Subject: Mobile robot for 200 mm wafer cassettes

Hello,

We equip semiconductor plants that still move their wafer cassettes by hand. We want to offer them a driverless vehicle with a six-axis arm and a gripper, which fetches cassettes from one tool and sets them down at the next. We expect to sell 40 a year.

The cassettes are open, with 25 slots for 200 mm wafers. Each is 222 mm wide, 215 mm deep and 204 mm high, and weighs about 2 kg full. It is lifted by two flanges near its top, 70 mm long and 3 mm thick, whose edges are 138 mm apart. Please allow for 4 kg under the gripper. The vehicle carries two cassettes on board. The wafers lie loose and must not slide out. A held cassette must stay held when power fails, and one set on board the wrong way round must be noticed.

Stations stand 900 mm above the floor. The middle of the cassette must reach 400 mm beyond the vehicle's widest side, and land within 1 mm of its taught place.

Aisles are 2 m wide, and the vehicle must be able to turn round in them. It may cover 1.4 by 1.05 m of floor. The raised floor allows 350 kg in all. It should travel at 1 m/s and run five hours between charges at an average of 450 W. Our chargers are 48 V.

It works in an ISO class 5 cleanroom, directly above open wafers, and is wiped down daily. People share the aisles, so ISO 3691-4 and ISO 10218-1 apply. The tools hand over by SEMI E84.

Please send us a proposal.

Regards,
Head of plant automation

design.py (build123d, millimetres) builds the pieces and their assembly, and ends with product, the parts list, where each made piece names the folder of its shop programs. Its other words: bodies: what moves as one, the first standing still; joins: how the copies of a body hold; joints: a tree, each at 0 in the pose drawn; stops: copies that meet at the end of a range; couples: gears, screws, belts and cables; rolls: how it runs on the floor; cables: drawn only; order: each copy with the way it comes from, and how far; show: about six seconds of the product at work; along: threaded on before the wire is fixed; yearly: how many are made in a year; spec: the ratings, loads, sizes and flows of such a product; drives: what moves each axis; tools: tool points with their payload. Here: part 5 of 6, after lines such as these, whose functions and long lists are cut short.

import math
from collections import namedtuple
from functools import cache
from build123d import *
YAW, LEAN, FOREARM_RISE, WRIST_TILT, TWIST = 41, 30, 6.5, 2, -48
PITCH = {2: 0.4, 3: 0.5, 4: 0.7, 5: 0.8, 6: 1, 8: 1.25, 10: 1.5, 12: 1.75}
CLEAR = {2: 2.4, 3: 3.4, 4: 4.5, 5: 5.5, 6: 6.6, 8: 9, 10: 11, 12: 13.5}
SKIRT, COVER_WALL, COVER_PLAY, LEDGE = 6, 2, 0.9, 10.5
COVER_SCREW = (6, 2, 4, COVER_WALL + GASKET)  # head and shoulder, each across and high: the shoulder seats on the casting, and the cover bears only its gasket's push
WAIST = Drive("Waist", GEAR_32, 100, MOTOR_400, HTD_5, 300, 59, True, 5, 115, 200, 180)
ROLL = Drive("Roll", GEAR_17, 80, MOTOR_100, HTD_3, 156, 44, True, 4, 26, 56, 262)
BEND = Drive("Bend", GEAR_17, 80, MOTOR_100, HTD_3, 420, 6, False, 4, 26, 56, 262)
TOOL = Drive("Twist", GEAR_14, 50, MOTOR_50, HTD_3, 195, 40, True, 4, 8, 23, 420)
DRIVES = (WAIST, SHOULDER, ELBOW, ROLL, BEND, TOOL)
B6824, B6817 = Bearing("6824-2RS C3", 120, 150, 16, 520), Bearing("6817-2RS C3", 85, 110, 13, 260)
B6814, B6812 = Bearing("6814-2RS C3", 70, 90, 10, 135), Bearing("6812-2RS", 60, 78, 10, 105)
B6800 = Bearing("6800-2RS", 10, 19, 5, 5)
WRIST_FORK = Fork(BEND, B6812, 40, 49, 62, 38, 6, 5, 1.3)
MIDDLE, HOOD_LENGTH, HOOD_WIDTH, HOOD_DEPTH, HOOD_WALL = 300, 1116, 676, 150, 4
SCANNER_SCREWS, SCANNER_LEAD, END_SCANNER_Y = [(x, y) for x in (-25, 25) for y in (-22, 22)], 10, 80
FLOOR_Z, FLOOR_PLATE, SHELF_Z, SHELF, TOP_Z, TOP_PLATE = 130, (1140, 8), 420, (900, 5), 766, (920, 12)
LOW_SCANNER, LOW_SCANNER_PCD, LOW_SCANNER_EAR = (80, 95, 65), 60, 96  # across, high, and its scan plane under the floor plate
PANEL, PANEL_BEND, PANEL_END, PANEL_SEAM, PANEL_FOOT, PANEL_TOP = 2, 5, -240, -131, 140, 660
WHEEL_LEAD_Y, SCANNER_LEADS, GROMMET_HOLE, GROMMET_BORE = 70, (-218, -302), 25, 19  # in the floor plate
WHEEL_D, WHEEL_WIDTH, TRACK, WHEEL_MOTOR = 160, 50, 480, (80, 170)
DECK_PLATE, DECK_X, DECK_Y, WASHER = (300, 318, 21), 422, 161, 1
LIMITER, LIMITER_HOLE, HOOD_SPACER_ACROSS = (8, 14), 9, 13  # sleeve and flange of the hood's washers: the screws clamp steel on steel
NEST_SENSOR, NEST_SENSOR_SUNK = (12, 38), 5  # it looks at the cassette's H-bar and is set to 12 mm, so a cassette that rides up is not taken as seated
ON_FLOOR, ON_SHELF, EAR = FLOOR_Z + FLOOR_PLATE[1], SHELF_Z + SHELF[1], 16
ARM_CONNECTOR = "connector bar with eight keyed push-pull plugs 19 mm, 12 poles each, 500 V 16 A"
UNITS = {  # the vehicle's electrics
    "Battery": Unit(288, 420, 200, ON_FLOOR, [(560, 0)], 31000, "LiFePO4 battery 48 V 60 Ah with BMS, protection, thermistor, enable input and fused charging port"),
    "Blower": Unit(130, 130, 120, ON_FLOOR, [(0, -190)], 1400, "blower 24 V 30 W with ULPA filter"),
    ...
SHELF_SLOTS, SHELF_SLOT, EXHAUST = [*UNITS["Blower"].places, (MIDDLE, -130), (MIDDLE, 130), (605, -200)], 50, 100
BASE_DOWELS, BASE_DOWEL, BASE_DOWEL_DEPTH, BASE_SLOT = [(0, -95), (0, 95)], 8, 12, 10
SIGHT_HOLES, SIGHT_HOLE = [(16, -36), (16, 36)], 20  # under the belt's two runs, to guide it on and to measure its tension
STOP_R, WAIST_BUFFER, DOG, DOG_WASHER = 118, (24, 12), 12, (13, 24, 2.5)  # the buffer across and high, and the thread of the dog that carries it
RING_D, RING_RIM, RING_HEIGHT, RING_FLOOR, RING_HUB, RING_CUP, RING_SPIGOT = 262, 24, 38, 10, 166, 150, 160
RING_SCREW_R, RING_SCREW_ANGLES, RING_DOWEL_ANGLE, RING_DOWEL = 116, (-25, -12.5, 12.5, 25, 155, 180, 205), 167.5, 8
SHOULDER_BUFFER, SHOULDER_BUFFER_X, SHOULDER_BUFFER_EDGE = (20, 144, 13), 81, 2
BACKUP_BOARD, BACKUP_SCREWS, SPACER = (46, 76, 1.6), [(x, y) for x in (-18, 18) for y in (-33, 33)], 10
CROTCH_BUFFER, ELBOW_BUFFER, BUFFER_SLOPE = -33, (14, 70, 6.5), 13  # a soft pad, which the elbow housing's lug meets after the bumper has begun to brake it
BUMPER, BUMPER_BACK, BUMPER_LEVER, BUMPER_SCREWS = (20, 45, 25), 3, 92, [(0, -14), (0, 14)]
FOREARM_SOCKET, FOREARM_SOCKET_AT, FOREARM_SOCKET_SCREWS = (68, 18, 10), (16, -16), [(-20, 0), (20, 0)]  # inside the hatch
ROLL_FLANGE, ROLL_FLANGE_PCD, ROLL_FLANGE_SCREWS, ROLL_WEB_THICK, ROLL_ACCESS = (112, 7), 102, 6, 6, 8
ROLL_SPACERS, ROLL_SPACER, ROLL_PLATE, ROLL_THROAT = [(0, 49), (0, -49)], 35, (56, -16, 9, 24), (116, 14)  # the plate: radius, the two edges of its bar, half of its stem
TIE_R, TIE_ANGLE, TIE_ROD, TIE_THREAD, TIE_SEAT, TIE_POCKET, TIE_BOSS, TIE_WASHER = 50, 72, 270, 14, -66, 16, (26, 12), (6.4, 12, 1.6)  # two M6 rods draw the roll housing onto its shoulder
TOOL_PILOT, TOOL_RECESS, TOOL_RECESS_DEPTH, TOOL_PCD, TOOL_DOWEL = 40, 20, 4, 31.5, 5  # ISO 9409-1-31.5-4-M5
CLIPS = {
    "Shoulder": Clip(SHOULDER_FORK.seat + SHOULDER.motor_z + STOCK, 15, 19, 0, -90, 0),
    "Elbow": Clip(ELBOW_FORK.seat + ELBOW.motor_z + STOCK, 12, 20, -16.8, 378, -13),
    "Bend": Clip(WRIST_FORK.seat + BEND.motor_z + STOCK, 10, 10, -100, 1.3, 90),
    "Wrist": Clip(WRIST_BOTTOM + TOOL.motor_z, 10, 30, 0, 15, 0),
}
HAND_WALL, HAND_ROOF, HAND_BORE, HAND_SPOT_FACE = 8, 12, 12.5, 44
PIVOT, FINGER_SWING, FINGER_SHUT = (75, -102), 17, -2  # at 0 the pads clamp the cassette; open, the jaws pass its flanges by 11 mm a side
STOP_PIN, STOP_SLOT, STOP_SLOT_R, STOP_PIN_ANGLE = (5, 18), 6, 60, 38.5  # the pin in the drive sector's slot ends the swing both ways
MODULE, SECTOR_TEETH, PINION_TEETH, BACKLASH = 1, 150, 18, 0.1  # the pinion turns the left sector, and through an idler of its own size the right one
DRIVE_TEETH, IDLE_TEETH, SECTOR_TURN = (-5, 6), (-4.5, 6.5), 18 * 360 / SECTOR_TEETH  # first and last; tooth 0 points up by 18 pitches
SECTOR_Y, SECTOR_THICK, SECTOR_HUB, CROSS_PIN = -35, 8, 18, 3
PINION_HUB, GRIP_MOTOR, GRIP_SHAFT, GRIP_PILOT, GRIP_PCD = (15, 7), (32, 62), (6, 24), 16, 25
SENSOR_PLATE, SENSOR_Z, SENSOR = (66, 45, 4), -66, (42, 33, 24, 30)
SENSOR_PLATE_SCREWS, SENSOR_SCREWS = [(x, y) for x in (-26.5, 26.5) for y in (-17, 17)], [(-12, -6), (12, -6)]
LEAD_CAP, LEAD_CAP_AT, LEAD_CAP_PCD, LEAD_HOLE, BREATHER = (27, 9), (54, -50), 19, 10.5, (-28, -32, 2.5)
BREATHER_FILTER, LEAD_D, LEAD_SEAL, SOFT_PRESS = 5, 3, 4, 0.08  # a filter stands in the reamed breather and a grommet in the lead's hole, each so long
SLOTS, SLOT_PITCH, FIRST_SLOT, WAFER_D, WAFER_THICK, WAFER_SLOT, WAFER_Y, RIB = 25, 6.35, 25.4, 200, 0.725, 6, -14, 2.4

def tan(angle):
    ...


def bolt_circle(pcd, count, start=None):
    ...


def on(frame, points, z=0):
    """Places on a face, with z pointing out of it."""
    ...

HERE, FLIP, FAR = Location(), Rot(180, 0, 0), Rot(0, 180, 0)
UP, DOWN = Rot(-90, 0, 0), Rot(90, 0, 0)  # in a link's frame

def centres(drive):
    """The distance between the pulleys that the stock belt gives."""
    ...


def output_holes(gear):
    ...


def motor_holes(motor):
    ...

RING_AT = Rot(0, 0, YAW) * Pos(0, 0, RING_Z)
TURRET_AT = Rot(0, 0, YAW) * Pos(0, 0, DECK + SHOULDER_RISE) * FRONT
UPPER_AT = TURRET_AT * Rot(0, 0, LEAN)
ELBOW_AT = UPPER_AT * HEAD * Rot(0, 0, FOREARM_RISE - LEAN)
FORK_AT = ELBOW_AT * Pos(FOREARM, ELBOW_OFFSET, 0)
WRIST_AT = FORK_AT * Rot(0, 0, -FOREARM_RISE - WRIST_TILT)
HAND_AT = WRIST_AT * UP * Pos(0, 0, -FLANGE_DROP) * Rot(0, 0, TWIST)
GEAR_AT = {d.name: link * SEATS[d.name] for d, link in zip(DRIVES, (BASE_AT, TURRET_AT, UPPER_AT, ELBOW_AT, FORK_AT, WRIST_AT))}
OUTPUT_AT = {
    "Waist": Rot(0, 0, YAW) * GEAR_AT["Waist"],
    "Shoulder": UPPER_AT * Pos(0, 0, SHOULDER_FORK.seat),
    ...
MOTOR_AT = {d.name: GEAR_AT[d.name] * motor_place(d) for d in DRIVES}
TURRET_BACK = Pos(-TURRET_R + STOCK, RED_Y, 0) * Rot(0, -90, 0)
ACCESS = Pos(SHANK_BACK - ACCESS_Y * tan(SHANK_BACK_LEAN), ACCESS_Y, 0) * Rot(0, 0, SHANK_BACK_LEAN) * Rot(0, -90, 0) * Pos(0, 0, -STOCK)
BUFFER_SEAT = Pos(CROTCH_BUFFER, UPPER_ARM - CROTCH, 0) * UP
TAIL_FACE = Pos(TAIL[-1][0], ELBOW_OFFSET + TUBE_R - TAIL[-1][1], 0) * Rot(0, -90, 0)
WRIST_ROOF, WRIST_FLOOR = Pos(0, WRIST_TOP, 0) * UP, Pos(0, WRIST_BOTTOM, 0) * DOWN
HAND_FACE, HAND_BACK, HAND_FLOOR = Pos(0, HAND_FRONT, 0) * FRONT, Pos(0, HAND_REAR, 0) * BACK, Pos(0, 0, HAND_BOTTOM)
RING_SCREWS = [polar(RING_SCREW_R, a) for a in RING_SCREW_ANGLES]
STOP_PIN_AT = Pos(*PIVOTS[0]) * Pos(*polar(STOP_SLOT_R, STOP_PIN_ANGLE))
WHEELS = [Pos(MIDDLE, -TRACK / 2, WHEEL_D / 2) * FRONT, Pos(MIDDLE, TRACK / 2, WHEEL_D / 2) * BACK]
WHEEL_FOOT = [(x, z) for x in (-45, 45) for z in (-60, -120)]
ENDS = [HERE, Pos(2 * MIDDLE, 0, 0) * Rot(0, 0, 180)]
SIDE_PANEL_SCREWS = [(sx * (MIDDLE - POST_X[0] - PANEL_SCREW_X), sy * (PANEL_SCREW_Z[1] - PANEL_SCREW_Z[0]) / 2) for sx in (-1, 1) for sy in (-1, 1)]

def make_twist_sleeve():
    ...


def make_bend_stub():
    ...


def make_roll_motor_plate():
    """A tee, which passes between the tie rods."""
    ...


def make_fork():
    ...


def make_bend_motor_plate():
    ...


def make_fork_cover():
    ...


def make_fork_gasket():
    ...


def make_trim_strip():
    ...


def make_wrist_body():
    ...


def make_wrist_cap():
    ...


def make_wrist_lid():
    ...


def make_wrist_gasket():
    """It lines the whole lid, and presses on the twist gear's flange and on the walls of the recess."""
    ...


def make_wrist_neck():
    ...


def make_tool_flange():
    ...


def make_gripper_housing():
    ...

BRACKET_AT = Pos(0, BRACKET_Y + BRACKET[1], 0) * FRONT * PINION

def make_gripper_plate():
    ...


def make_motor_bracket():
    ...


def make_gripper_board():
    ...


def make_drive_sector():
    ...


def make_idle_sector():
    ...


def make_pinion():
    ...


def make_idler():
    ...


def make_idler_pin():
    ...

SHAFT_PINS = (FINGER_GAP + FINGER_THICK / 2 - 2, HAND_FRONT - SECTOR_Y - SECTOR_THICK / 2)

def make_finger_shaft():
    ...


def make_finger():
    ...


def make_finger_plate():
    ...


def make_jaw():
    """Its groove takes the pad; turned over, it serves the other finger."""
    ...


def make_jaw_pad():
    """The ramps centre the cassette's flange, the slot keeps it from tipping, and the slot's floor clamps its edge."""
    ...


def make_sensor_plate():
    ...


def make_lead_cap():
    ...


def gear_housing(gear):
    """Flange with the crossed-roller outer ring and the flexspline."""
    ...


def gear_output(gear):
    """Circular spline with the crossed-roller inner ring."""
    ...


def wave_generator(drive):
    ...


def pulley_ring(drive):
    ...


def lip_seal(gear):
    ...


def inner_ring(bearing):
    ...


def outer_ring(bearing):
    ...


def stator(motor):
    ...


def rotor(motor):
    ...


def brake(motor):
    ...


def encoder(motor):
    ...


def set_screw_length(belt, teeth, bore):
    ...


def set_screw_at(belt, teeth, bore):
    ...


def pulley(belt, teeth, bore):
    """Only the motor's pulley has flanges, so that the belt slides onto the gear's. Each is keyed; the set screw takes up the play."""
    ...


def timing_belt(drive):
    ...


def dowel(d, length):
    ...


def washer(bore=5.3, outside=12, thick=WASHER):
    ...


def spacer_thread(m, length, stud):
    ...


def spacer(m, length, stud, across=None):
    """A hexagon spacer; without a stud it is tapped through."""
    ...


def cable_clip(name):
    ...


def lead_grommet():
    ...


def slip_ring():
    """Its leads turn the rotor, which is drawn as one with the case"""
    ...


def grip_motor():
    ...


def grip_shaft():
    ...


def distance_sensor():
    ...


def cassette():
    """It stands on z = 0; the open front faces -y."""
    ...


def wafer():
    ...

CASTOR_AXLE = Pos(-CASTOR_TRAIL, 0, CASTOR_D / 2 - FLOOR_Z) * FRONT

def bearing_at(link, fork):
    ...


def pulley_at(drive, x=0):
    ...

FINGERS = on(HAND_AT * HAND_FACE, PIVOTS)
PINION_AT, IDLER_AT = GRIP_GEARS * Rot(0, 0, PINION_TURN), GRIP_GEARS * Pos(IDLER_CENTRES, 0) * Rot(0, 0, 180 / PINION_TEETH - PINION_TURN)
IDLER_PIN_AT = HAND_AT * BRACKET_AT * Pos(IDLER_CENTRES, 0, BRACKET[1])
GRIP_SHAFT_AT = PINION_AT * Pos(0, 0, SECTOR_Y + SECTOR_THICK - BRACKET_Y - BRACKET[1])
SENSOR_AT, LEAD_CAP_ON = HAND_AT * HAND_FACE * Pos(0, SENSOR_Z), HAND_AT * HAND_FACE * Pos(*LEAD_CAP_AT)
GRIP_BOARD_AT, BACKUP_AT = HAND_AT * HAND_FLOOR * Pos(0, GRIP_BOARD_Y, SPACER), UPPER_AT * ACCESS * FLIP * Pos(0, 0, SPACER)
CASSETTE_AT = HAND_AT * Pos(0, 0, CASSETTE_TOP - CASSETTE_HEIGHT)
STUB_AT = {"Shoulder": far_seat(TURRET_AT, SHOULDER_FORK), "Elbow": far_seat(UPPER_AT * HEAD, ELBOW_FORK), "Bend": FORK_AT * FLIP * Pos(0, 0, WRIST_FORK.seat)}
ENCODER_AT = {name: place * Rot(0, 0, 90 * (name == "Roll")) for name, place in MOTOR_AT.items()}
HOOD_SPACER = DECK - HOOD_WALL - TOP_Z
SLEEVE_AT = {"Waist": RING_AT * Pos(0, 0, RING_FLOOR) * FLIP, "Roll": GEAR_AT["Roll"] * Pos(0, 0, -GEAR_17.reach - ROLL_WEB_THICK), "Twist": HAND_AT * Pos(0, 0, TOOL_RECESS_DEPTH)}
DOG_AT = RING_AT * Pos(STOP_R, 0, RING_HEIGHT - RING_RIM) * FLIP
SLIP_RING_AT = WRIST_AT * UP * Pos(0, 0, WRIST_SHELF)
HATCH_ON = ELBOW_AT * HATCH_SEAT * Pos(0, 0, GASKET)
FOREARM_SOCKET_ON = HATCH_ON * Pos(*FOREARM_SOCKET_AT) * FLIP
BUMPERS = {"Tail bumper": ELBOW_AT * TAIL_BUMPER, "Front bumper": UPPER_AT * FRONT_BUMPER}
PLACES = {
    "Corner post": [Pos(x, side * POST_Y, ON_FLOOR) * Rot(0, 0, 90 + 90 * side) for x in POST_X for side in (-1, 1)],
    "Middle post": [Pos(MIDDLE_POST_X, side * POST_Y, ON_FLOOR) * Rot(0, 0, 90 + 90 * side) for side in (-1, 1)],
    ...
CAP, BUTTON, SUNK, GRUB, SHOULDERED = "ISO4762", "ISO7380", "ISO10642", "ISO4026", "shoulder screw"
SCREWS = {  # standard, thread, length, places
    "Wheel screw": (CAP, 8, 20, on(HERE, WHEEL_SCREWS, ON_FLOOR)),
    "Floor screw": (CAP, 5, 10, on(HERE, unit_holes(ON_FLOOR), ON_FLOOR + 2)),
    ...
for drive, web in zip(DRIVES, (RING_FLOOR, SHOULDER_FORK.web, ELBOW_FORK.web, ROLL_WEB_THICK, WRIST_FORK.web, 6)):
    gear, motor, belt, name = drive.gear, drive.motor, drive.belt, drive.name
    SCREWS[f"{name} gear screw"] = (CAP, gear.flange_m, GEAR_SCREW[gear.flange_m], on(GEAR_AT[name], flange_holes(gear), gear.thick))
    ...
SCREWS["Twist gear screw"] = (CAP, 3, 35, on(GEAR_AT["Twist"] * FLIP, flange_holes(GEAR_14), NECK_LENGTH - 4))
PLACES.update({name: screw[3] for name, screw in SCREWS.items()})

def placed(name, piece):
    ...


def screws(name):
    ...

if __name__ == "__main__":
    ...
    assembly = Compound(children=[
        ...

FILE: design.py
        MOTOR_AT["Roll"] * rotor(ROLL.motor),  # Roll rotor-1
        MOTOR_AT["Roll"] * brake(ROLL.motor),  # Roll brake-1
        ENCODER_AT["Roll"] * encoder(ROLL.motor),  # Roll encoder-1
        MOTOR_AT["Roll"] * make_roll_motor_plate(),  # Roll motor plate-1
        *screws("Roll plate screw"),  # Roll plate screw
        *screws("Roll gear screw"),  # Roll gear screw
        *screws("Roll output screw"),  # Roll output screw
        *screws("Roll motor screw"),  # Roll motor screw
        *screws("Roll pulley screw"),  # Roll pulley screw
        *screws("Roll motor pulley screw"),  # Roll motor pulley screw
        FORK_AT * make_fork(),  # Fork-1
        *screws("Fork screw"),  # Fork screw
        GEAR_AT["Bend"] * gear_housing(BEND.gear),  # Bend gear housing-1
        OUTPUT_AT["Bend"] * gear_output(BEND.gear),  # Bend gear output-1
        GEAR_AT["Bend"] * wave_generator(BEND),  # Bend wave generator-1
        GEAR_AT["Bend"] * lip_seal(BEND.gear),  # Bend seal-1
        pulley_at(BEND) * pulley(BEND.belt, BEND.belt.big, BEND.gear.shaft),  # Bend pulley-1
        *placed("Bend pulley ring", pulley_ring(BEND)),  # Bend pulley ring
        pulley_at(BEND, centres(BEND)) * pulley(BEND.belt, BEND.belt.small, BEND.motor.shaft),  # Bend motor pulley-1
        GEAR_AT["Bend"] * timing_belt(BEND),  # Bend belt-1
        MOTOR_AT["Bend"] * stator(BEND.motor),  # Bend stator-1
        MOTOR_AT["Bend"] * rotor(BEND.motor),  # Bend rotor-1
        MOTOR_AT["Bend"] * brake(BEND.motor),  # Bend brake-1
        ENCODER_AT["Bend"] * encoder(BEND.motor),  # Bend encoder-1
        MOTOR_AT["Bend"] * make_bend_motor_plate(),  # Bend motor plate-1
        *screws("Bend plate screw"),  # Bend plate screw
        *screws("Bend gear screw"),  # Bend gear screw
        *screws("Bend output screw"),  # Bend output screw
        *screws("Bend motor screw"),  # Bend motor screw
        *screws("Bend pulley screw"),  # Bend pulley screw
        *screws("Bend motor pulley screw"),  # Bend motor pulley screw
        STUB_AT["Bend"] * make_bend_stub(),  # Bend stub-1
        *screws("Bend stub screw"),  # Bend stub screw
        *placed("Bend clip post", spacer(4, CLIPS["Bend"].post, 6)),  # Bend clip post
        *placed("Bend clip", cable_clip("Bend")),  # Bend clip
        *screws("Bend clip screw"),  # Bend clip screw
        bearing_at(WRIST_AT, WRIST_FORK) * inner_ring(WRIST_FORK.bearing),  # Bend bearing inner-1
        bearing_at(WRIST_AT, WRIST_FORK) * outer_ring(WRIST_FORK.bearing),  # Bend bearing outer-1
        *placed("Fork gasket", make_fork_gasket()),  # Fork gasket
        *placed("Fork cover", make_fork_cover()),  # Fork cover
        *screws("Fork cover screw"),  # Fork cover screw
        *placed("Trim strip", make_trim_strip()),  # Trim strip
        WRIST_AT * make_wrist_body(),  # Wrist body-1
        WRIST_AT * WRIST_ROOF * make_wrist_cap(),  # Wrist cap-1
        WRIST_AT * WRIST_FLOOR * Pos(0, 0, -COVER_SCREW[3]) * make_wrist_gasket(),  # Wrist gasket-1
        WRIST_AT * WRIST_FLOOR * Pos(0, 0, -COVER_WALL) * make_wrist_lid(),  # Wrist lid-1
        GEAR_AT["Twist"] * make_wrist_neck(),  # Wrist neck-1
        *screws("Wrist cap screw"),  # Wrist cap screw
        *screws("Wrist lid screw"),  # Wrist lid screw
        SLIP_RING_AT * slip_ring(),  # Slip ring-1
        *screws("Slip ring screw"),  # Slip ring screw
        *placed("Wrist clip post", spacer(4, CLIPS["Wrist"].post, 6)),  # Wrist clip post
        *placed("Wrist clip", cable_clip("Wrist")),  # Wrist clip
        *screws("Wrist clip screw"),  # Wrist clip screw
        GEAR_AT["Twist"] * gear_housing(TOOL.gear),  # Twist gear housing-1
        OUTPUT_AT["Twist"] * gear_output(TOOL.gear),  # Twist gear output-1
        GEAR_AT["Twist"] * wave_generator(TOOL),  # Twist wave generator-1
        GEAR_AT["Twist"] * lip_seal(TOOL.gear),  # Twist seal-1
        pulley_at(TOOL) * pulley(TOOL.belt, TOOL.belt.big, TOOL.gear.shaft),  # Twist pulley-1
        *placed("Twist pulley ring", pulley_ring(TOOL)),  # Twist pulley ring
        pulley_at(TOOL, centres(TOOL)) * pulley(TOOL.belt, TOOL.belt.small, TOOL.motor.shaft),  # Twist motor pulley-1
        GEAR_AT["Twist"] * timing_belt(TOOL),  # Twist belt-1
        MOTOR_AT["Twist"] * stator(TOOL.motor),  # Twist stator-1
        MOTOR_AT["Twist"] * rotor(TOOL.motor),  # Twist rotor-1
        MOTOR_AT["Twist"] * brake(TOOL.motor),  # Twist brake-1
        ENCODER_AT["Twist"] * encoder(TOOL.motor),  # Twist encoder-1
        *screws("Twist gear screw"),  # Twist gear screw
        *screws("Twist output screw"),  # Twist output screw
        *screws("Twist motor screw"),  # Twist motor screw
        *screws("Twist pulley screw"),  # Twist pulley screw
        *screws("Twist motor pulley screw"),  # Twist motor pulley screw
        HAND_AT * make_tool_flange(),  # Tool flange-1
        SLEEVE_AT["Twist"] * make_twist_sleeve(),  # Twist sleeve-1
        HAND_AT * Pos(TOOL_PCD / 2, 0, -6) * dowel(TOOL_DOWEL, 12),  # Tool dowel-1
        HAND_AT * make_gripper_housing(),  # Gripper housing-1
        HAND_AT * HAND_FLOOR * make_gripper_plate(),  # Gripper plate-1
        HAND_AT * BRACKET_AT * make_motor_bracket(),  # Motor bracket-1
        HAND_AT * BRACKET_AT * grip_motor(),  # Grip motor-1
        GRIP_SHAFT_AT * grip_shaft(),  # Grip shaft-1
        PINION_AT * make_pinion(),  # Pinion-1
        IDLER_AT * make_idler(),  # Idler-1
        IDLER_PIN_AT * make_idler_pin(),  # Idler pin-1
        GRIP_BOARD_AT * make_gripper_board(),  # Gripper board-1
        *placed("Board spacer", spacer(3, SPACER, 6)),  # Board spacer
        *screws("Gripper screw"),  # Gripper screw
        *screws("Gripper plate screw"),  # Gripper plate screw
        *screws("Bracket screw"),  # Bracket screw
        *screws("Grip motor screw"),  # Grip motor screw
        *screws("Pinion screw"),  # Pinion screw
        *screws("Gripper board screw"),  # Gripper board screw
        FINGERS[0] * Pos(0, 0, SHAFT_PINS[1] - SECTOR_THICK / 2) * Rot(0, 0, SECTOR_TURN) * make_drive_sector(),  # Drive sector-1
        FINGERS[1] * Pos(0, 0, SHAFT_PINS[1] + SECTOR_THICK / 2) * FAR * Rot(0, 0, SECTOR_TURN) * make_idle_sector(),  # Idle sector-1
        *placed("Finger shaft", make_finger_shaft()),  # Finger shaft
        *placed("Finger", make_finger()),  # Finger
        *placed("Finger plate", make_finger_plate()),  # Finger plate
        *placed("Jaw", make_jaw()),  # Jaw
        *placed("Jaw pad", make_jaw_pad()),  # Jaw pad
        *screws("Pad screw"),  # Pad screw
        HAND_AT * HAND_FACE * STOP_PIN_AT * FLIP * dowel(*STOP_PIN),  # Grip stop pin-1
        *placed("Finger bearing inner", inner_ring(B6800)),  # Finger bearing inner
        *placed("Finger bearing outer", outer_ring(B6800)),  # Finger bearing outer
        *placed("Finger washer", washer()),  # Finger washer
        *placed("Finger pin", dowel(CROSS_PIN, 24)),  # Finger pin
        *placed("Sector pin", dowel(CROSS_PIN, 16)),  # Sector pin
        *screws("Finger shaft screw"),  # Finger shaft screw
        *screws("Finger plate screw"),  # Finger plate screw
        *screws("Jaw screw"),  # Jaw screw

        SENSOR_AT * make_sensor_plate(),  # Sensor plate-1
        SENSOR_AT * Pos(0, 0, SENSOR_PLATE[2]) * distance_sensor(),  # Distance sensor-1
        LEAD_CAP_ON * make_lead_cap(),  # Lead cap-1
        LEAD_CAP_ON * Pos(0, 0, -HAND_WALL) * lead_grommet(),  # Lead grommet-1
        HAND_AT * HAND_FACE * Pos(*BREATHER[:2], -HAND_WALL) * dowel(BREATHER[2] + SOFT_PRESS, BREATHER_FILTER),  # Breather filter-1
        *screws("Sensor screw"),  # Sensor screw
        *screws("Sensor plate screw"),  # Sensor plate screw
        *screws("Lead cap screw"),  # Lead cap screw
        CASSETTE_AT * cassette(),  # Cassette-1
        CASSETTE_AT * Pos(0, WAFER_Y, FIRST_SLOT + (WAFER_SLOT - 0.5) * SLOT_PITCH + RIB / 2) * wafer(),  # Wafer-1
    ])


# ---- The product
def each(*names):
    """All copies of these pieces; a name with a number is that one copy."""
    return [copy for name in names for copy in ([name] if name[-1].isdigit() else [f"{name}-{i + 1}" for i in range(len(PLACES.get(name, [HERE])))])]


def spot(frame, *point):
    return [round(v, 3) for v in (frame * Pos(*point)).position]


def way(frame, direction=(0, 0, 1)):
    return [round(v, 5) for v in ((frame * Pos(*direction)).position - frame.position).normalized()]


WHITE, BLUE, BLACK = "#e9eef0 paint", "#2f4f8f paint", "#17181a paint"
CAST, BAR, SHEET, STEEL, STAINLESS, ACETAL = "aluminium A356", "aluminium 6061-T6", "aluminium 5052-H32", "mild steel S235", "stainless steel 304", "acetal (POM)"
MADE = [
    (STEEL, BLACK, ["Floor plate", "Corner post", "Middle post", "Shelf", "Top plate", "Side toe guard", "End toe guard"]),
    (STEEL, "zinc steel", ["Stop post"]),
    (SHEET, WHITE, ["End panel", "Side panel", "Access plate", "Hatch"]),
    (SHEET, "aluminium", ["Guard strip", "Seam plate", "Waist motor plate", "Shoulder motor plate", "Elbow motor plate", "Roll motor plate", "Bend motor plate"]),
    (SHEET, BLUE, ["Wrist lid"]),
    (SHEET, "#161c33 paint", ["Scanner plate"]),
    ("ABS", WHITE, ["Near hood", "Far hood", "Shoulder cover", "Fork cover"]),
    ("ABS", BLUE, ["Elbow cover"]),
    ("ABS", "#c8443c plastic", ["Red plate"]),
    ("foam", "black rubber", ["Base seal", "Shoulder gasket", "Elbow gasket", "Fork gasket", "Hatch gasket", "Wrist gasket"]),  # closed-cell EPDM
    ("PC", "clear", ["Guard", "Side window"]),
    (ACETAL, "black plastic", ["Nest block", "Nest guide", "Waist sleeve", "Roll sleeve", "Twist sleeve"]),
    (ACETAL, "#e4e8f0 plastic", ["Jaw pad"]),
    (CAST, WHITE, ["Base", "Upper arm", "Elbow housing", "Fork", "Gripper housing"]),
    (CAST, BLUE, ["Turret"]),
    (BAR, "aluminium", ["Deck plate", "Shoulder stub", "Elbow stub", "Bend stub", "Roll housing", "Motor bracket"]),
    (BAR, WHITE, ["Turret ring", "Gripper plate"]),
    (BAR, BLUE, ["Wrist body", "Wrist neck"]),
    (BAR, "black anodised", ["Finger", "Jaw", "Sensor plate"]),
    ("PA12", WHITE, ["Tail cap", "Lead cap", "Window reveal"]),
    ("PA12", BLUE, ["Wrist cap"]),
    ("steel C45", "blackened steel", ["Roll shaft", "Pinion"]),
    ("stainless steel 303", "blackened steel", ["Tool flange"]),
    ("stainless steel 303", "stainless steel", ["Finger shaft", "Idler pin"]),
    (STAINLESS, "chrome", ["Trim strip"]),
    (SHEET, "#c4ccd0 paint", ["Finger plate"]),
    ("brass C360", "brass", ["Drive sector", "Idle sector", "Idler"]),
    ("FR4", "green plastic", ["Backup board", "Gripper board"]),
]
pieces = {name: {"folder": name.lower().replace(" ", "_"), "material": material, "finish": finish} for material, finish, names in MADE for name in names}
pieces.update({name: {"bought": f"{standard} M{m}x{length}", "finish": "blackened steel" if name.endswith(("gear screw", "output screw", "Stop dog", "post screw", "Jaw screw", "Pad screw", "Access screw", "cap screw")) else "stainless steel"} for name, (standard, m, length, _) in SCREWS.items()})


def thread(m, frames, depth, male=False, pitch=None):
    return [{"male": male, "d": m, "pitch": pitch or PITCH.get(m, 1.5), "from": spot(f, 0, 0, 0), "to": spot(f, 0, 0, -depth)} for f in frames]


def buy(name, bought, finish, grams=None, threads=None, **more):
    pieces[name] = {"bought": bought, "finish": finish, **({"grams": grams} if grams else {}), **({"threads": threads} if threads else {}), **more}


def buy_bearing(name, bearing):
    for ring, share in (("inner", 0.4), ("outer", 0.6)):
        buy(f"{name} bearing {ring}", f"deep groove ball bearing {bearing.name} {bearing.bore}x{bearing.outside}x{bearing.width}", "steel", bearing.grams * share)


def buy_spacer(name, m, length, stud, across=None):
    threads = thread(m, [Pos(0, 0, length)], spacer_thread(m, length, stud)) + thread(m, [HERE] * bool(stud), stud, male=True)
    buy(name, f"hexagon spacer M{m}x{length}" + f", {across} across flats" * bool(across), "nickel", threads=threads, material="steel" if across else "brass")


for drive in DRIVES:
    gear, motor, belt, name = drive.gear, drive.motor, drive.belt, drive.name
    reducer = f"high-torque hollow-shaft strain wave reducer size {gear.size}, {drive.ratio}:1, with crossed roller bearing and a keyed shaft ({name.lower()})"
    buy(f"{name} gear housing", reducer, "steel", 0.42 * gear.grams)
    buy(f"{name} gear output", reducer, "steel", 0.42 * gear.grams, thread(gear.output_m, on(FLIP, output_holes(gear), gear.reach), 3 * gear.output_m))
    buy(f"{name} wave generator", reducer, "blackened steel", 0.16 * gear.grams)
    servo = f"AC servo motor 200 V {motor.watts} W 3000 rpm, tapped flange, 24 V brake, 17-bit absolute safety encoder ({name.lower()})"
    buy(f"{name} stator", servo, "dark grey paint", 0.45 * motor.grams, thread(motor.m, on(HERE, motor_holes(motor)), 2.5 * motor.m))
    buy(f"{name} rotor", servo, "steel", 0.2 * motor.grams)
    buy(f"{name} brake", servo, "aluminium", 0.28 * motor.grams)
    buy(f"{name} encoder", servo, "black plastic", 0.07 * motor.grams)
    buy(f"{name} seal", f"rotary shaft seal {gear.output}x{gear.seal}x{gear.seal_width} FKM", "#5a3a2a rubber", material="rubber FKM")
    buy(f"{name} belt", f"timing belt HTD {drive.belt_length}-{belt.pitch}M-{belt.width}", "black rubber", material="rubber CR")
    for wheel, teeth, bore in (("pulley", belt.big, gear.shaft), ("motor pulley", belt.small, motor.shaft)):
        grub = thread(belt.set_m, [set_screw_at(belt, teeth, bore)], set_screw_length(belt, teeth, bore))
        buy(f"{name} {wheel}", f"timing pulley HTD {teeth}-{belt.pitch}M-{belt.width}, bore {bore} with keyway", "aluminium", threads=grub, material="aluminium")
    buy(f"{name} pulley ring", f"single-turn retaining ring for a {gear.shaft} mm shaft", "stainless steel", material="spring steel", flexible=True)
for name, bearing in (("Shoulder", B6824), ("Elbow", B6817), ("Roll", B6814), ("Bend", B6812), ("Finger", B6800)):
    buy_bearing(name, bearing)
for name, unit in UNITS.items():
    buy(name, unit.bought, "#2a5fa8 plastic" if name == "Battery" else "dark grey paint", unit.grams)
for name, clip in CLIPS.items():
    buy(f"{name} clip", f"rubber-lined cable clip {clip.bore} mm, DIN 3016", "zinc steel", 0.6 * clip.bore)
    buy_spacer(f"{name} clip post", 4, clip.post, 6)
for name, length in ((name, screw[2]) for name, screw in SCREWS.items() if screw[0] == SHOULDERED):
    grip = COVER_SCREW[3]
    buy(name, f"socket shoulder screw M3x{length - grip}, shoulder {COVER_SCREW[2]}x{grip}, with nylon patch", "blackened steel", threads=thread(3, [Pos(0, 0, -grip)], length - grip, male=True), material="stainless steel")
buy("Arm plug", ARM_CONNECTOR, "nickel", 45)
FOREARM_CONNECTOR = "connector block with three keyed push-pull plugs 14 mm, 12 poles each, 400 V 4 A"
buy("Forearm socket", FOREARM_CONNECTOR, "black plastic", 30, thread(3, on(FLIP, FOREARM_SOCKET_SCREWS), 6))
buy("Forearm plug", FOREARM_CONNECTOR, "nickel", 14)
buy_spacer("Hood spacer", 5, HOOD_SPACER, 8, HOOD_SPACER_ACROSS)
buy_spacer("Roll spacer", 4, ROLL_SPACER, 7)
buy_spacer("Board spacer", 3, SPACER, 6)
buy_spacer("Backup spacer", 3, SPACER, 0)
WHEEL_DRIVE = "sprung wheel drive: servo gear motor 48 V 400 W, 19:1, brake, encoder, 160 mm conductive PU wheel"  # its springs keep the wheel on the floor; drawn rigid
CASTOR = "swivel castor 100 mm, M12 stem, 150 kg"
buy("Wheel motor", WHEEL_DRIVE, "dark grey paint", 5500, thread(8, [Pos(x, FLOOR_Z - WHEEL_D / 2, z) * UP for x, z in WHEEL_FOOT], 16))
buy("Drive wheel", WHEEL_DRIVE, "#8a3a22 plastic", 3200)
for name, hole in (("Grommet", GROMMET_HOLE), ("Shelf grommet", SHELF_SLOT)):
    buy(name, f"push-in cable grommet for a {hole} mm hole", "black rubber", material="rubber EPDM")
buy("Harness grommet", "brush grommet for a 37 mm hole", "black rubber", material="rubber EPDM")  # its bristles close round the loom; left out
buy("Castor stem", CASTOR, "zinc steel", 250, thread(12, [FLIP], 24, male=True))
buy("Castor fork", CASTOR, "zinc steel", 450)
buy("Castor wheel", CASTOR, "grey plastic", 400)
buy("Castor nut", "ISO7040 M12", "zinc steel")
buy("Scanner", "laser obstacle scanner 24 V 5 W, 180 degrees", "black plastic", 500, thread(4, on(FLIP, SCANNER_SCREWS), 8))
buy("Low scanner", "safety laser scanner PL d, 24 V 6 W, 270 degrees, 5 m field, switched field sets, with Ethernet range data", "yellow plastic", 800, thread(5, on(HERE, bolt_circle(LOW_SCANNER_PCD, 4)), 10))
buy("Optical link", "optical data link SEMI E84, 24 V 2 W", "black plastic", 180)
buy("Nest sensor", "photoelectric sensor M12x1 with background suppression, 2 to 30 mm, 24 V", "nickel", 25, thread(NEST_SENSOR[0], [HERE], DECK_PLATE[2] - NEST_SENSOR_SUNK, male=True, pitch=1))
for name in ("Stop button", "Kick button"):
    buy(name, "emergency stop button 22 mm, 2 NC, 24 V 4 A", "red plastic", 60, thread(22, [HERE], 16, male=True))
buy("Key switch", "key switch 22 mm, 1 NO, 60 V 2 A", "nickel", 70, thread(22, [HERE], 16, male=True))
buy("Charging socket", "touch-proof charging socket 22 mm, 2 poles, 60 V 30 A", "black plastic", 30, thread(22, [HERE], 16, male=True))
buy("Signal lamp", "flashing lamp with sounder 22 mm, 24 V 1 W", "#f0a020 plastic", 30, thread(22, [HERE], 16, male=True))
buy("Reset button", "push button 22 mm, 1 NO, 24 V 4 A", "blue plastic", 35, thread(22, [HERE], 16, male=True))
for name, bought, finish, grams in (("Brake selector", "rotary switch 22 mm, 2 poles, 8 positions, 24 V 2 A", "black plastic", 70), ("Release button", "push button 22 mm, 1 NO, 24 V 4 A", "yellow plastic", 35),
                                    ("Pendant socket", "socket 22 mm, 17 poles, for a pendant with enabling switch, with bridging cap", "nickel", 45), ("Supply socket", "touch-proof socket 22 mm, 2 poles, 24 V 5 A", "black plastic", 25)):
    buy(name, bought, finish, grams, thread(22, [HERE], 16, male=True))
buy("Isolator", "battery isolator switch 48 V 100 A, M22 neck, with removable key", "red plastic", 200, thread(22, [Pos(0, 0, 14)], 14 + PANEL, male=True))
for name in ("Stop button nut", "Kick button nut", "Service nut", "Isolator nut"):
    buy(name, "lock nut M22x1.5", "black plastic", 4, thread(22, [FLIP], 5))
buy("Finger washer", "washer 5.3x12x1", "stainless steel", material="stainless steel")
buy("Hood washer", f"flanged compression limiter {CLEAR[5]}x{LIMITER[0]}x{HOOD_WALL}, flange {LIMITER[1]}x{WASHER}", "stainless steel", material="stainless steel")
for name, standard in (("Tie rod", f"ROD M6x{TIE_ROD}"), ("Tie washer", "ISO7089 M6"), ("Tie nut", "ISO4032 M6"), ("Dog washer", f"ISO7089 M{DOG}")):
    buy(name, standard, "stainless steel")
for name, hole in (("Sight plug", SIGHT_HOLE), ("Roll plug", ROLL_ACCESS + 0.2)):
    buy(name, f"push-in blanking plug for a {hole:g} mm hole", "black rubber", material="rubber EPDM")
for name, d, length in (("Base dowel", BASE_DOWEL, 20), ("Ring dowel", RING_DOWEL, 16), ("Tool dowel", TOOL_DOWEL, 12), ("Finger pin", CROSS_PIN, 24), ("Sector pin", CROSS_PIN, 16), ("Grip stop pin", *STOP_PIN)):
    buy(name, f"ISO2338 {d}x{length}", "steel")
buy("Waist buffer", "stop roller {}x{}: steel bush 20 mm in a urethane jacket".format(*WAIST_BUFFER), "black plastic", 20)
buy("Shoulder buffer", "stop bar {}x{}x{}: urethane 80 Shore A bonded to a steel back".format(*SHOULDER_BUFFER), "#2f4f8f plastic", 80)
buy("Elbow buffer", "stop bar {}x{}: urethane 70 Shore A bonded to a steel back".format(*ELBOW_BUFFER), "#3a2c22 plastic", 20)
for name in BUMPERS:
    buy(name, "bumper {}x{}x{}: urethane 95 Shore A bonded to a steel back".format(*BUMPER), "#3a2c22 plastic", 45)
buy("Lead grommet", f"slit cable grommet for a {LEAD_HOLE} mm hole and a {LEAD_D} mm lead", "black rubber", material="rubber EPDM")
buy("Breather filter", f"sintered PTFE vent filter {BREATHER[2]}x{BREATHER_FILTER}", "black plastic", material="PTFE")
buy("Slip ring", "capsule slip ring, 6 circuits, 60 V 2 A, gold on gold", "black plastic", 12)
for name, bought, grams in (("Suction fitting", "bulkhead hose nipple M12x1.5 with union nut, for 12 mm hose", 22), ("Air inlet", "vent plug M12x1.5 with particle filter", 9)):
    buy(name, bought, "nickel", grams, thread(12, [HERE], 10, male=True, pitch=1.5))
    buy(f"{name} nut", "lock nut M12x1.5", "nickel", 4, thread(12, [FLIP], 4, pitch=1.5))
GEAR_MOTOR = "planetary gear motor 24 V 12 W, 100:1, 1 Nm, with brake and an absolute encoder on its output"
buy("Grip motor", GEAR_MOTOR, "dark grey paint", 210, thread(3, on(HERE, bolt_circle(GRIP_PCD, 4)), 7))
buy("Grip shaft", GEAR_MOTOR, "steel", 10)
buy("Distance sensor", "laser distance sensor 24 V 1 W", "black plastic", 70, thread(3, [Pos(x, y) * FLIP for x, y in SENSOR_SCREWS], 8))
buy("Cassette", "open wafer cassette 200 mm, 25 slots", "black plastic", 650, prop=True)
buy("Wafer", "silicon wafer 200 mm", "#8a8fa8 paint", 53, prop=True)


def fixed_side(name):
    return [f"{name} {part}" for part in ("gear housing", "seal", "gear screw", "stator", "brake", "encoder", "motor screw", "belt") + ("motor plate", "plate screw") * (name != "Twist")]


def output_side(name):
    return [f"{name} gear output", f"{name} output screw"]


def stub_side(name, cover):
    return [f"{name} stub", f"{name} stub screw", f"{name} bearing inner", f"{name} clip post", f"{name} clip", f"{name} clip screw", f"{cover} gasket", f"{cover} cover", f"{cover} cover screw"]


def finger_side(i):
    names = ("Finger shaft", "Finger", "Finger plate", "Jaw", "Jaw pad", "Pad screw", "Finger bearing inner", "Finger washer", "Finger pin", "Sector pin", "Finger shaft screw", "Finger plate screw", "Jaw screw")
    return [copy for name in names for copy in half(name, i)]


def half(name, i, parts=2):
    count = len(PLACES[name]) // parts
    return each(name)[i * count:(i + 1) * count]


bodies = {
    "vehicle": each("Floor plate"),
    "turret": each(*output_side("Waist"), "Turret ring", "Waist sleeve", "Waist sleeve screw", "Ring dowel", "Ring screw", "Stop dog", "Dog washer", "Waist buffer", "Turret", "Red plate",
                   "Shoulder buffer", "Shoulder buffer screw", *fixed_side("Shoulder"), *stub_side("Shoulder", "Shoulder")),
    "upper arm": each(*output_side("Shoulder"), "Shoulder bearing outer", "Upper arm", "Access plate", "Backup board", "Backup spacer", "Access screw", "Backup plate screw", "Backup board screw", "Elbow buffer",
                      "Elbow buffer screw", "Front bumper", "Front bumper screw", *fixed_side("Elbow"), *stub_side("Elbow", "Elbow")),
    "elbow housing": each(*output_side("Elbow"), "Elbow bearing outer", "Elbow housing", "Tail cap", "Air inlet", "Air inlet nut", "Tail screw", "Radial screw", "Roll housing", "Roll bearing outer", "Roll spacer",
                          "Roll plug", "Tie rod", "Tie washer", "Tie nut", "Tail bumper", "Tail bumper screw", "Hatch", "Hatch gasket", "Hatch screw", "Forearm socket", "Forearm socket screw", "Forearm plug",
                          *fixed_side("Roll")),
    "fork": each(*output_side("Roll"), "Roll shaft", "Roll sleeve", "Roll sleeve screw", "Roll bearing inner", "Fork", "Fork screw", "Trim strip", *fixed_side("Bend"), *stub_side("Bend", "Fork")),
    "wrist": each(*output_side("Bend"), "Bend bearing outer", "Wrist body", "Wrist cap", "Wrist lid", "Wrist gasket", "Wrist neck", "Wrist cap screw", "Wrist lid screw",
                  "Slip ring", "Slip ring screw", "Wrist clip post", "Wrist clip", "Wrist clip screw", *fixed_side("Twist")),
    "hand": each(*output_side("Twist"), "Tool flange", "Twist sleeve", "Tool dowel", "Gripper housing", "Gripper plate", "Motor bracket", "Grip motor", "Gripper board", "Board spacer", "Gripper screw", "Gripper plate screw",
                 "Bracket screw", "Grip motor screw", "Gripper board screw", "Finger bearing outer", "Sensor plate", "Distance sensor", "Lead cap", "Sensor screw", "Sensor plate screw", "Lead cap screw", "Grip stop pin",
                 "Idler pin", "Lead grommet", "Breather filter"),
    "left finger": finger_side(0) + each("Drive sector"),
    "right finger": finger_side(1) + each("Idle sector"),
    "grip pinion": each("Grip shaft", "Pinion", "Pinion screw"),
    "grip idler": each("Idler"),
    "cassette": each("Cassette", "Wafer"),
}


def hinge(name, carrier, moves, frame, limits=None, axis=None):
    return {"name": name, "type": "hinge", "on": carrier, "moves": moves, "at": spot(frame, 0, 0, 0), "axis": axis or way(frame), **({"range": limits} if limits else {})}


AXES = ("waist", "shoulder", "elbow", "forearm roll", "bend", "twist")
CHAIN = ("vehicle", "turret", "upper arm", "elbow housing", "fork", "wrist", "hand")
# The shank stands forward of the shoulder, so its 225 degrees lie further back, and end about 1 degree short of a buffer each way. The offset forearm meets a bumper 1 degree beyond each end of the elbow's range.
# The safety controller holds tool and elbow to 1.2 m/s, and they start and stop at 4 m/s2, in an emergency stop too; the axes reach their top speeds only with the arm folded.
# With a cassette in the jaws it holds them to 0.235 m/s and 0.08 g, so that no wafer slides unless the supply fails.
LIMITS = ((-170, 170), (-103, 122), (-75, 100), (-185, 185), (-120, 120), (-360, 360))
POSE = (YAW, LEAN, FOREARM_RISE - LEAN, 0, -90 - FOREARM_RISE - WRIST_TILT, TWIST)
joints, couples, drives = [], [], []
for drive, joint, carrier, moved, limits, posed in zip(DRIVES, AXES, CHAIN, CHAIN[1:], LIMITS, POSE):
    name = drive.name
    axis = way(GEAR_AT[name], (0, 0, -1 if drive in (WAIST, ROLL) else 1))
    bodies[f"{joint} input"] = each(f"{name} wave generator", f"{name} pulley", f"{name} pulley ring", f"{name} pulley screw")
    bodies[f"{joint} rotor"] = each(f"{name} rotor", f"{name} motor pulley", f"{name} motor pulley screw")
    joints += [hinge(joint, carrier, moved, GEAR_AT[name], [limit - posed for limit in limits], axis),
               hinge(f"{joint} input", carrier, f"{joint} input", GEAR_AT[name], axis=axis), hinge(f"{joint} rotor", carrier, f"{joint} rotor", MOTOR_AT[name], axis=axis)]
    couples += [{"follows": f"{joint} input", "drive": joint, "ratio": drive.ratio + 1, "between": each(f"{name} wave generator", f"{name} gear output"), "unit": True},
                {"follows": f"{joint} rotor", "drive": f"{joint} input", "between": each(f"{name} motor pulley", f"{name} pulley"), "belt": f"{name} belt-1"}]
    drives.append({"joint": joint, "by": each(f"{name} stator", f"{name} rotor"), "rated": drive.rated, "peak": drive.peak, "speed": drive.speed, "brake": True})
GRIP_AXIS = way(HAND_AT, (0, 1, 0))
joints += [hinge("grip", "hand", "left finger", FINGERS[0], [FINGER_SHUT, FINGER_SWING], GRIP_AXIS), hinge("right finger", "hand", "right finger", FINGERS[1], axis=GRIP_AXIS),
           hinge("grip pinion", "hand", "grip pinion", PINION_AT, axis=GRIP_AXIS), hinge("grip idler", "hand", "grip idler", IDLER_AT, axis=GRIP_AXIS),
           {"name": "load", "type": "slide", "on": "hand", "moves": "cassette", "at": spot(CASSETTE_AT, 0, 0, 0), "axis": way(HAND_AT, (0, 0, -1)), "range": [0, 40], "loose": True, "after": {"grip": FINGER_SWING}}]
couples += [{"follows": "grip pinion", "drive": "grip", "ratio": -SECTOR_TEETH / PINION_TEETH, "between": each("Pinion", "Drive sector")},
            {"follows": "grip idler", "drive": "grip pinion", "ratio": -1, "between": each("Idler", "Pinion")},
            {"follows": "right finger", "drive": "grip idler", "ratio": -PINION_TEETH / SECTOR_TEETH, "between": each("Idle sector", "Idler")}]
drives.append({"joint": "grip", "by": each("Grip motor", "Grip shaft"), "rated": 6, "peak": 9, "speed": 30, "brake": True})
stops = [{"joint": "grip", "at": end, "between": each("Drive sector", "Grip stop pin")} for end in (FINGER_SHUT, FINGER_SWING)]
# The cassettes' mouths face the arm, so braking seats the wafers; the vehicle starts and turns at 0.08 g at most, and backs up at 0.1 m/s.
for i, side in enumerate(("near", "far")):
    bodies[f"{side} wheel"] = [f"Drive wheel-{i + 1}"]
    joints.append(hinge(f"{side} wheel", "vehicle", f"{side} wheel", WHEELS[i], axis=[0, 1, 0]))
    drives.append({"joint": f"{side} wheel", "by": [f"Wheel motor-{i + 1}", f"Drive wheel-{i + 1}"], "rated": 20.9, "peak": 57, "speed": 757, "brake": True})
for i, place in enumerate(PLACES["Castor stem"], 1):
    bodies[f"castor {i}"], bodies[f"castor wheel {i}"] = [f"Castor fork-{i}"], [f"Castor wheel-{i}"]
    joints += [hinge(f"castor {i}", "vehicle", f"castor {i}", place), hinge(f"castor wheel {i}", f"castor {i}", f"castor wheel {i}", place * CASTOR_AXLE, axis=[0, 1, 0])]

POSTS = each("Corner post", "Middle post")
joins = [[post, plate_name, "weld"] for post in POSTS for plate_name in each("Floor plate", "Shelf", "Top plate")]  # MIG fillets
joins += [[guard, "Floor plate-1", "weld"] for guard in each("Side toe guard", "End toe guard")]
joins += [["Shoulder bearing outer-1", "Upper arm-1", "glue"], ["Elbow bearing outer-1", "Elbow housing-1", "glue"]] + [[ring, "Roll housing-1", "glue"] for ring in each("Roll bearing outer")]  # retaining compound
joins += [[*each(f"{d.name} seal", seat_name), "press"] for d, seat_name in zip(DRIVES, ("Base", "Turret", "Upper arm", "Roll housing", "Fork", "Wrist neck"))]
joins += [[copy, f"{carrier}-1", "press"] for name, carrier in (
    ("Base dowel", "Top plate"), ("Ring dowel", "Turret ring"), ("Tool dowel", "Gripper housing"), ("Grip stop pin", "Gripper housing"), ("Sight plug", "Waist motor plate"), ("Roll plug", "Roll housing"),
    ("Idler pin", "Motor bracket"), ("Lead grommet", "Gripper housing"), ("Breather filter", "Gripper housing"), ("Roll bearing inner", "Roll shaft"),
    # the outer rings are pressed in with retaining compound
    ("Bend bearing outer", "Wrist body"), ("Finger bearing outer", "Gripper housing"),
    # the inner rings are a push fit, and find their own place along the journal
    ("Shoulder bearing inner", "Shoulder stub"), ("Elbow bearing inner", "Elbow stub"), ("Bend bearing inner", "Bend stub")) for copy in each(name)]
joins += [[copy, f"Finger shaft-{i + 1}", "press"] for i in (0, 1) for name in ("Finger bearing inner", "Finger pin", "Sector pin") for copy in half(name, i)]  # the rings are a push fit
joins += [["Base seal-1", "Waist motor plate-1", "glue"], ["Red plate-1", "Turret-1", "glue"], ["Wafer-1", "Cassette-1", "rests"]] + [[strip, cover, "glue"] for strip, cover in zip(each("Trim strip"), each("Fork cover"))]
joins += [[reveal, "Near hood-1", "glue"] for reveal in each("Window reveal")]
joins += [[*each(f"{d.name} pulley ring", f"{d.name} wave generator"), "snap"] for d in DRIVES]


# ---- Order of assembly. The loom is drawn in before its clips and the covers go on.
def put(names, frame=HERE, direction=(0, 0, 1), travel=60):
    return {"put": [name if name[0] == "@" else copy for name in names for copy in ([name] if name[0] == "@" else each(name))], "from": way(frame, direction), "travel": travel}


def fit(*names, travel=None, direction=(0, 0, 1)):
    """Puts each copy in along its own axis; copies that share a direction go in one step."""
    steps = []
    for name in names:
        piece = name.rpartition("-")[0] or name
        for copy in each(name):
            step = put([copy], PLACES[piece][int(copy.rpartition("-")[2]) - 1], direction, travel or (SCREWS[piece][2] + 2 if piece in SCREWS else 40))
            same = [s for s in steps if math.dist(s["from"], step["from"]) < 1e-3 and s["put"][0].startswith(piece + "-")]
            same[0]["put"].append(copy) if same else steps.append(step)
    return steps


def group(name, *steps):
    return {"group": name, "steps": [s for step in steps for s in (step if isinstance(step, list) else [step])]}


def slid(copies, rise, along):
    """In from the end of the frame, then down."""
    return {"put": copies, "path": [[0, 0, rise], [along, 0, 0]]}


def first(*names):
    return {"put": each(*names)}


BELT_FIRST = ("Waist", "Roll")  # their motor plates shut the belt in, so it goes on with the motor


def gear_group(name):
    return group(f"{name} gear", first(f"{name} gear housing", f"{name} gear output", f"{name} wave generator"), put([f"{name} pulley"], GEAR_AT[name], travel=30),
                 fit(f"{name} pulley ring", travel=10), fit(f"{name} pulley screw"))


def motor_group(name):
    carrier = [put([f"{name} motor plate"], MOTOR_AT[name], travel=40), *fit(f"{name} motor screw")] if name != "Twist" else []
    if name == "Waist":
        carrier += [put(["Harness grommet"], travel=15), put(["Suction fitting"], direction=(0, 0, -1)), put(["Suction fitting nut"]), put(["Base seal"])]
    return group(f"{name} motor", first(*(f"{name} {part}" for part in ("stator", "rotor", "brake", "encoder"))), carrier, put([f"{name} motor pulley"], MOTOR_AT[name], travel=30), fit(f"{name} motor pulley screw"),
                 [belt_on(name)] * (name in BELT_FIRST))


def gear_in(name):
    return [gear_group(name), put([f"@{name} gear"], GEAR_AT[name], travel=90), *fit(f"{name} gear screw")]


def belt_on(name):
    """At the waist, roll and twist the loom runs through the belt. To change it, the plugs are pulled on the shelf, behind the hatch or at the gripper's board; each passes the belt whole."""
    return {"put": each(f"{name} belt"), "in_place": "wound"}  # an endless belt: laid round the motor's pulley, slid onto the gear's, and tensioned by sliding the motor


def motor_in(name):
    """The waist's belt is guided onto the gear's pulley through the sight holes; the roll's lies open on the bench."""
    return [motor_group(name), put([f"@{name} motor"], GEAR_AT[name], travel=170), *fit(f"{name} plate screw"), *fit("Sight plug") * (name == "Waist"), *[belt_on(name)] * (name not in BELT_FIRST)]


def bearing_in(name):
    return put([f"{name} bearing inner", f"{name} bearing outer"], STUB_AT[name], travel=20)


def forked(name, link, frame, direction):
    """The link slides between the cheeks; the gear comes from the near side, the stub axle from the far one."""
    return [put([f"{name} seal"], GEAR_AT[name], travel=40), put([link], frame, direction, 260), *gear_in(name), *fit(f"{name} output screw"),
            put([f"{name} stub"], STUB_AT[name]), *fit(f"{name} stub screw", f"{name} clip post", f"{name} clip", f"{name} clip screw"), *motor_in(name)]


def closed(cover):
    return fit(f"{cover} gasket", f"{cover} cover", f"{cover} cover screw")


def finger_in(i):
    """The shaft is pressed into the rear bearing over an anvil, and its sector is pinned, while the jig's bush holds it in the empty front seat.
    A flat sleeve then presses the front bearing in by both rings at once. The finger is pinned with its foot on the anvil."""
    finger = FINGERS[i]
    front, rear = ([f"Finger bearing {ring}-{2 * i + k}" for ring in ("inner", "outer")] for k in (1, 2))
    return [put(rear, finger, (0, 0, -1), 10), put([("Drive sector", "Idle sector")[i]], HAND_AT, (0, 0, -1), 100),
            put([f"Finger shaft-{i + 1}"], finger, travel=130), *fit(f"Sector pin-{i + 1}"), put(front, finger, travel=30), put([f"Finger-{i + 1}"], finger, travel=30),
            *fit(f"Finger pin-{i + 1}", f"Finger plate-{i + 1}", *half("Finger plate screw", i), f"Finger washer-{i + 1}", f"Finger shaft screw-{i + 1}")]


def hood_on(name, side):
    """A half gets its fittings on the bench, and slides on from the side, under the arm's covers."""
    i, (near, far) = int(side > 0), ([copy for copy, place in zip(each("Seam screw"), PLACES["Seam screw"]) if place.position.Y * hand > 0] for hand in (-1, 1))
    return [group(name, first(name), fit("Seam plate", *far) if i else fit("Window reveal"), fit(*half("Scanner plate", i), *half("Scanner", i), *half("Scanner screw", i), *half("Stop button", i)),
                  fit(*half("Stop button nut", i), direction=(0, 0, -1))), put([f"@{name}"], direction=(0, side, 0), travel=HOOD_WIDTH / 2 + 20), *fit(*near) * (not i)]


order = group(
    "robot",
    first("Floor plate"), put(POSTS), put(["Shelf"], travel=340), put(["Top plate"]), put(["Side toe guard"], FLIP), put(["End toe guard"], FLIP), fit("Grommet", "Shelf grommet", travel=15),
    [put([f"Castor {part}-{i}" for part in ("stem", "fork", "wheel")], FLIP, travel=FLOOR_Z) for i in range(1, 5)], fit("Castor nut"),
    [put([f"Wheel motor-{i}", f"Drive wheel-{i}"], FLIP, travel=WHEEL_D) for i in (1, 2)], fit("Wheel screw", travel=TOP_Z - FLOOR_Z + 20), put(["Low scanner"], FLIP), fit("Low scanner screw"),
    [put([name], direction=(0, -1, 0), travel=620) for name, unit in UNITS.items() if unit.z == ON_FLOOR], fit("Floor screw", travel=TOP_Z - FLOOR_Z + 20),
    [slid(each(name), 150, 1000) for name, unit in UNITS.items() if unit.z == ON_SHELF], fit("Shelf screw", travel=TOP_Z - SHELF_Z + 20),
    put(["Optical link"], direction=(0, -1, 0)), fit("Link screw", "Hood spacer", "Base dowel"), put(["Stop post"]), fit("Stop post screw"),
    group("end 1", first("End panel-1"), fit("Kick button-1", "Key switch", "Signal lamp-1", "Brake selector", "Release button", "Reset button"), fit("Kick button nut-1", *each("Service nut")[:5], direction=(0, 0, -1))),
    group("end 2", first("End panel-2"), fit("Kick button-2", "Charging socket", "Signal lamp-2", "Pendant socket", "Supply socket"),
          fit("Kick button nut-2", *each("Service nut")[5:], "Isolator", direction=(0, 0, -1)), fit("Isolator nut")),
    [put([f"@end {i}"], end, (-1, 0, 0), 120) for i, end in enumerate(ENDS, 1)],

    fit("End panel screw", "Side panel", *each("Side panel screw")[:-len(SIDE_PANEL_SCREWS)]),
    group("wrist", first("Wrist body"), bearing_in("Bend"), motor_group("Twist"), put(["@Twist motor"], WRIST_AT, (0, 1, 0), 120), fit("Twist motor screw"),
          # the motor's screws stay loose until the gear's pulley stands in the belt, which is guided through the lid's opening
          belt_on("Twist"), gear_group("Twist"), put(["@Twist gear"], GEAR_AT["Twist"], (0, 0, -1)),
          put(["Wrist gasket"], WRIST_AT * WRIST_FLOOR), put(["Wrist lid"], WRIST_AT * WRIST_FLOOR), fit("Wrist lid screw"),
          group("neck", first("Wrist neck"), put(["Twist seal"], GEAR_AT["Twist"])), put(["@neck"], GEAR_AT["Twist"], (0, 0, -1)), fit("Twist gear screw"),
          put(["Tool flange"], HAND_AT, (0, 0, -1)), fit("Twist output screw")),
    group("roll unit", first("Roll housing"), put(["Roll seal"], GEAR_AT["Roll"]), gear_in("Roll"),
          # the bearings are pressed on by their inner rings, with the shaft's flange on the anvil
          group("roll shaft", first("Roll shaft"), [put([f"Roll bearing inner-{i}", f"Roll bearing outer-{i}"], GEAR_AT["Roll"], travel=30) for i in (2, 1)],
                put(["Roll sleeve"], GEAR_AT["Roll"], (0, 0, -1), 80), fit("Roll sleeve screw")), put(["@roll shaft"], GEAR_AT["Roll"], (0, 0, -1), 90), fit("Roll output screw")),
    group("forearm", first("Fork"), put(["@roll unit"], GEAR_AT["Roll"]), fit("Fork screw", "Roll plug", "Roll spacer"), motor_in("Roll"), forked("Bend", "@wrist", FORK_AT, (1, 0, 0)),
          put(["Slip ring"], SLIP_RING_AT, travel=100), fit("Slip ring screw", "Wrist clip post", "Wrist clip", "Wrist clip screw", travel=100)),
    group("elbow housing", first("Elbow housing"), bearing_in("Elbow"), fit("Tail bumper", "Tail bumper screw", travel=40)),
    group("hatch", first("Hatch"), put(["Hatch gasket"], HATCH_ON * FLIP), put(["Forearm socket"], FOREARM_SOCKET_ON), fit("Forearm socket screw", "Forearm plug")),
    group("tail", first("Tail cap"), put(["Air inlet"], ELBOW_AT * TAIL_FACE), put(["Air inlet nut"], ELBOW_AT * TAIL_FACE * FLIP)),
    group("upper arm", first("Upper arm"), bearing_in("Shoulder"), put(["Elbow buffer"], UPPER_AT * BUFFER_SEAT), fit("Elbow buffer screw"), fit("Front bumper", "Front bumper screw", travel=40),
          group("access", first("Access plate"), fit("Backup spacer", "Backup plate screw"), put(["Backup board"], BACKUP_AT), fit("Backup board screw")), put(["@access"], UPPER_AT * ACCESS), fit("Access screw")),
    group("arm", first("Base"), put(["Waist seal"], GEAR_AT["Waist"], travel=70), gear_in("Waist"), motor_in("Waist"),
          group("ring", first("Turret ring"), put(["Waist sleeve"], travel=100), put(["Ring dowel"]), put(["Dog washer"], DOG_AT), put(["Waist buffer"], DOG_AT), fit("Waist sleeve screw", "Stop dog")), put(["@ring"], travel=110), fit("Waist output screw"),
          put(["Turret"]), [{"put": [copy], "path": [[0, 0, -RING_RIM - 12], [60 * v for v in way(RING_AT, (*point, 0))]]} for copy, point in zip(each("Ring screw"), RING_SCREWS)], put(["Red plate"], TURRET_AT * TURRET_BACK),
          fit("Shoulder buffer", "Shoulder buffer screw", travel=40),
          forked("Shoulder", "@upper arm", UPPER_AT, (0, 1, 0)), forked("Elbow", "@elbow housing", UPPER_AT, (0, 1, 0)), put(["@forearm"], ELBOW_AT, (1, 0, 0), 230), fit("Tie rod", travel=TIE_ROD + 40), fit("Tie washer", "Tie nut", "Radial screw"),
          put(["@tail"], ELBOW_AT * TAIL_FACE), put(["@hatch"], HATCH_ON), fit("Tail screw", "Hatch screw"), put(["Wrist cap"], WRIST_AT, (0, 1, 0)), fit("Wrist cap screw"), closed("Fork"), fit("Trim strip"), closed("Elbow"), closed("Shoulder")),
    put(["@arm"], travel=260), fit("Base bolt", travel=TOP_Z - FLOOR_Z + 20), {"put": each("Arm plug"), "path": [[0, 0, 60], [0, -400, 0]]},
    fit("Side window", *each("Side panel screw")[-len(SIDE_PANEL_SCREWS):]),
    hood_on("Far hood", 1), hood_on("Near hood", -1), fit("Hood washer", "Hood screw"),
    fit("Deck plate", "Deck screw", "Nest sensor", "Nest block", "Nest guide", "Nest screw", "Guard", "Guard strip", "Guard screw"),
    group("gripper", first("Gripper housing"), put(["Tool dowel"], HAND_AT), finger_in(0), finger_in(1), put(["Grip stop pin"], HAND_AT * HAND_FACE, travel=20),
          group("sensor", first("Sensor plate"), put(["Distance sensor"], SENSOR_AT), fit("Sensor screw")), put(["@sensor"], SENSOR_AT), fit("Sensor plate screw"),
          put(["Lead grommet", "Breather filter"], LEAD_CAP_ON, travel=12), put(["Lead cap"], LEAD_CAP_ON), fit("Lead cap screw")),
    put(["Twist sleeve"], HAND_AT, (0, 0, -1), 70), put(["@gripper"], HAND_AT, (0, 0, -1)), fit("Gripper screw", travel=140),
    group("grip drive", first("Motor bracket"), put(["Grip motor", "Grip shaft"], GRIP_SHAFT_AT, (0, 0, -1)), fit("Grip motor screw"), put(["Pinion"], PINION_AT), fit("Pinion screw"),
          group("idler", first("Idler"), put(["Idler pin"], IDLER_AT, travel=30)), put(["@idler"], IDLER_AT, travel=30),
          put(["Gripper plate"], HAND_AT, (0, 0, -1)), fit("Bracket screw", "Board spacer"), put(["Gripper board"], GRIP_BOARD_AT, (0, 1, 0)), fit("Gripper board screw")),
    {"put": ["@grip drive"], "path": [[9 * v for v in way(HAND_AT, (0, 1, 0))], [22 * v for v in way(HAND_AT, (0, 0, -1))], [80 * v for v in way(HAND_AT, (0, 0, -1))]]}, fit("Gripper plate screw", travel=80),
    [group(f"jaw {i + 1}", first(f"Jaw-{i + 1}"), fit(f"Jaw pad-{i + 1}", *half("Pad screw", i))) for i in (0, 1)],
    group("load", first("Cassette"), put(["Wafer"], HAND_AT, (0, -1, 0), 220), put(["@jaw 1"], HAND_AT, (-1, 0, 0)), put(["@jaw 2"], HAND_AT, (1, 0, 0))),
    put(["@load"], HAND_AT, (0, 0, -1)), fit("Jaw screw"),
)["steps"]


def arcs(corners, radius):
    """The ends of the straights and bends along a row of corners (body, point), each with its direction."""
    ways = [(b - a).normalized() for (_, a), (_, b) in zip(corners, corners[1:])]
    run = [(*corners[0], ways[0])]
    for (body, point), before, after in zip(corners[1:], ways, ways[1:]):
        back = radius * tan(before.get_angle(after) / 2)
        run += [(body, point - before * back, before), (body, point + after * back, after)] if back > 0.01 else [(body, point, after)]
    return [*run, (*corners[-1], ways[-1])]


def via(body, frame, *points):
    return [(body, (frame * Pos(*point)).position) for point in points]


def cable(d, run, finish="black rubber"):
    return {"d": d, "finish": finish, "through": [[body, [round(v, 2) for v in point], [round(v, 4) for v in heading]] for body, point, heading in run]}
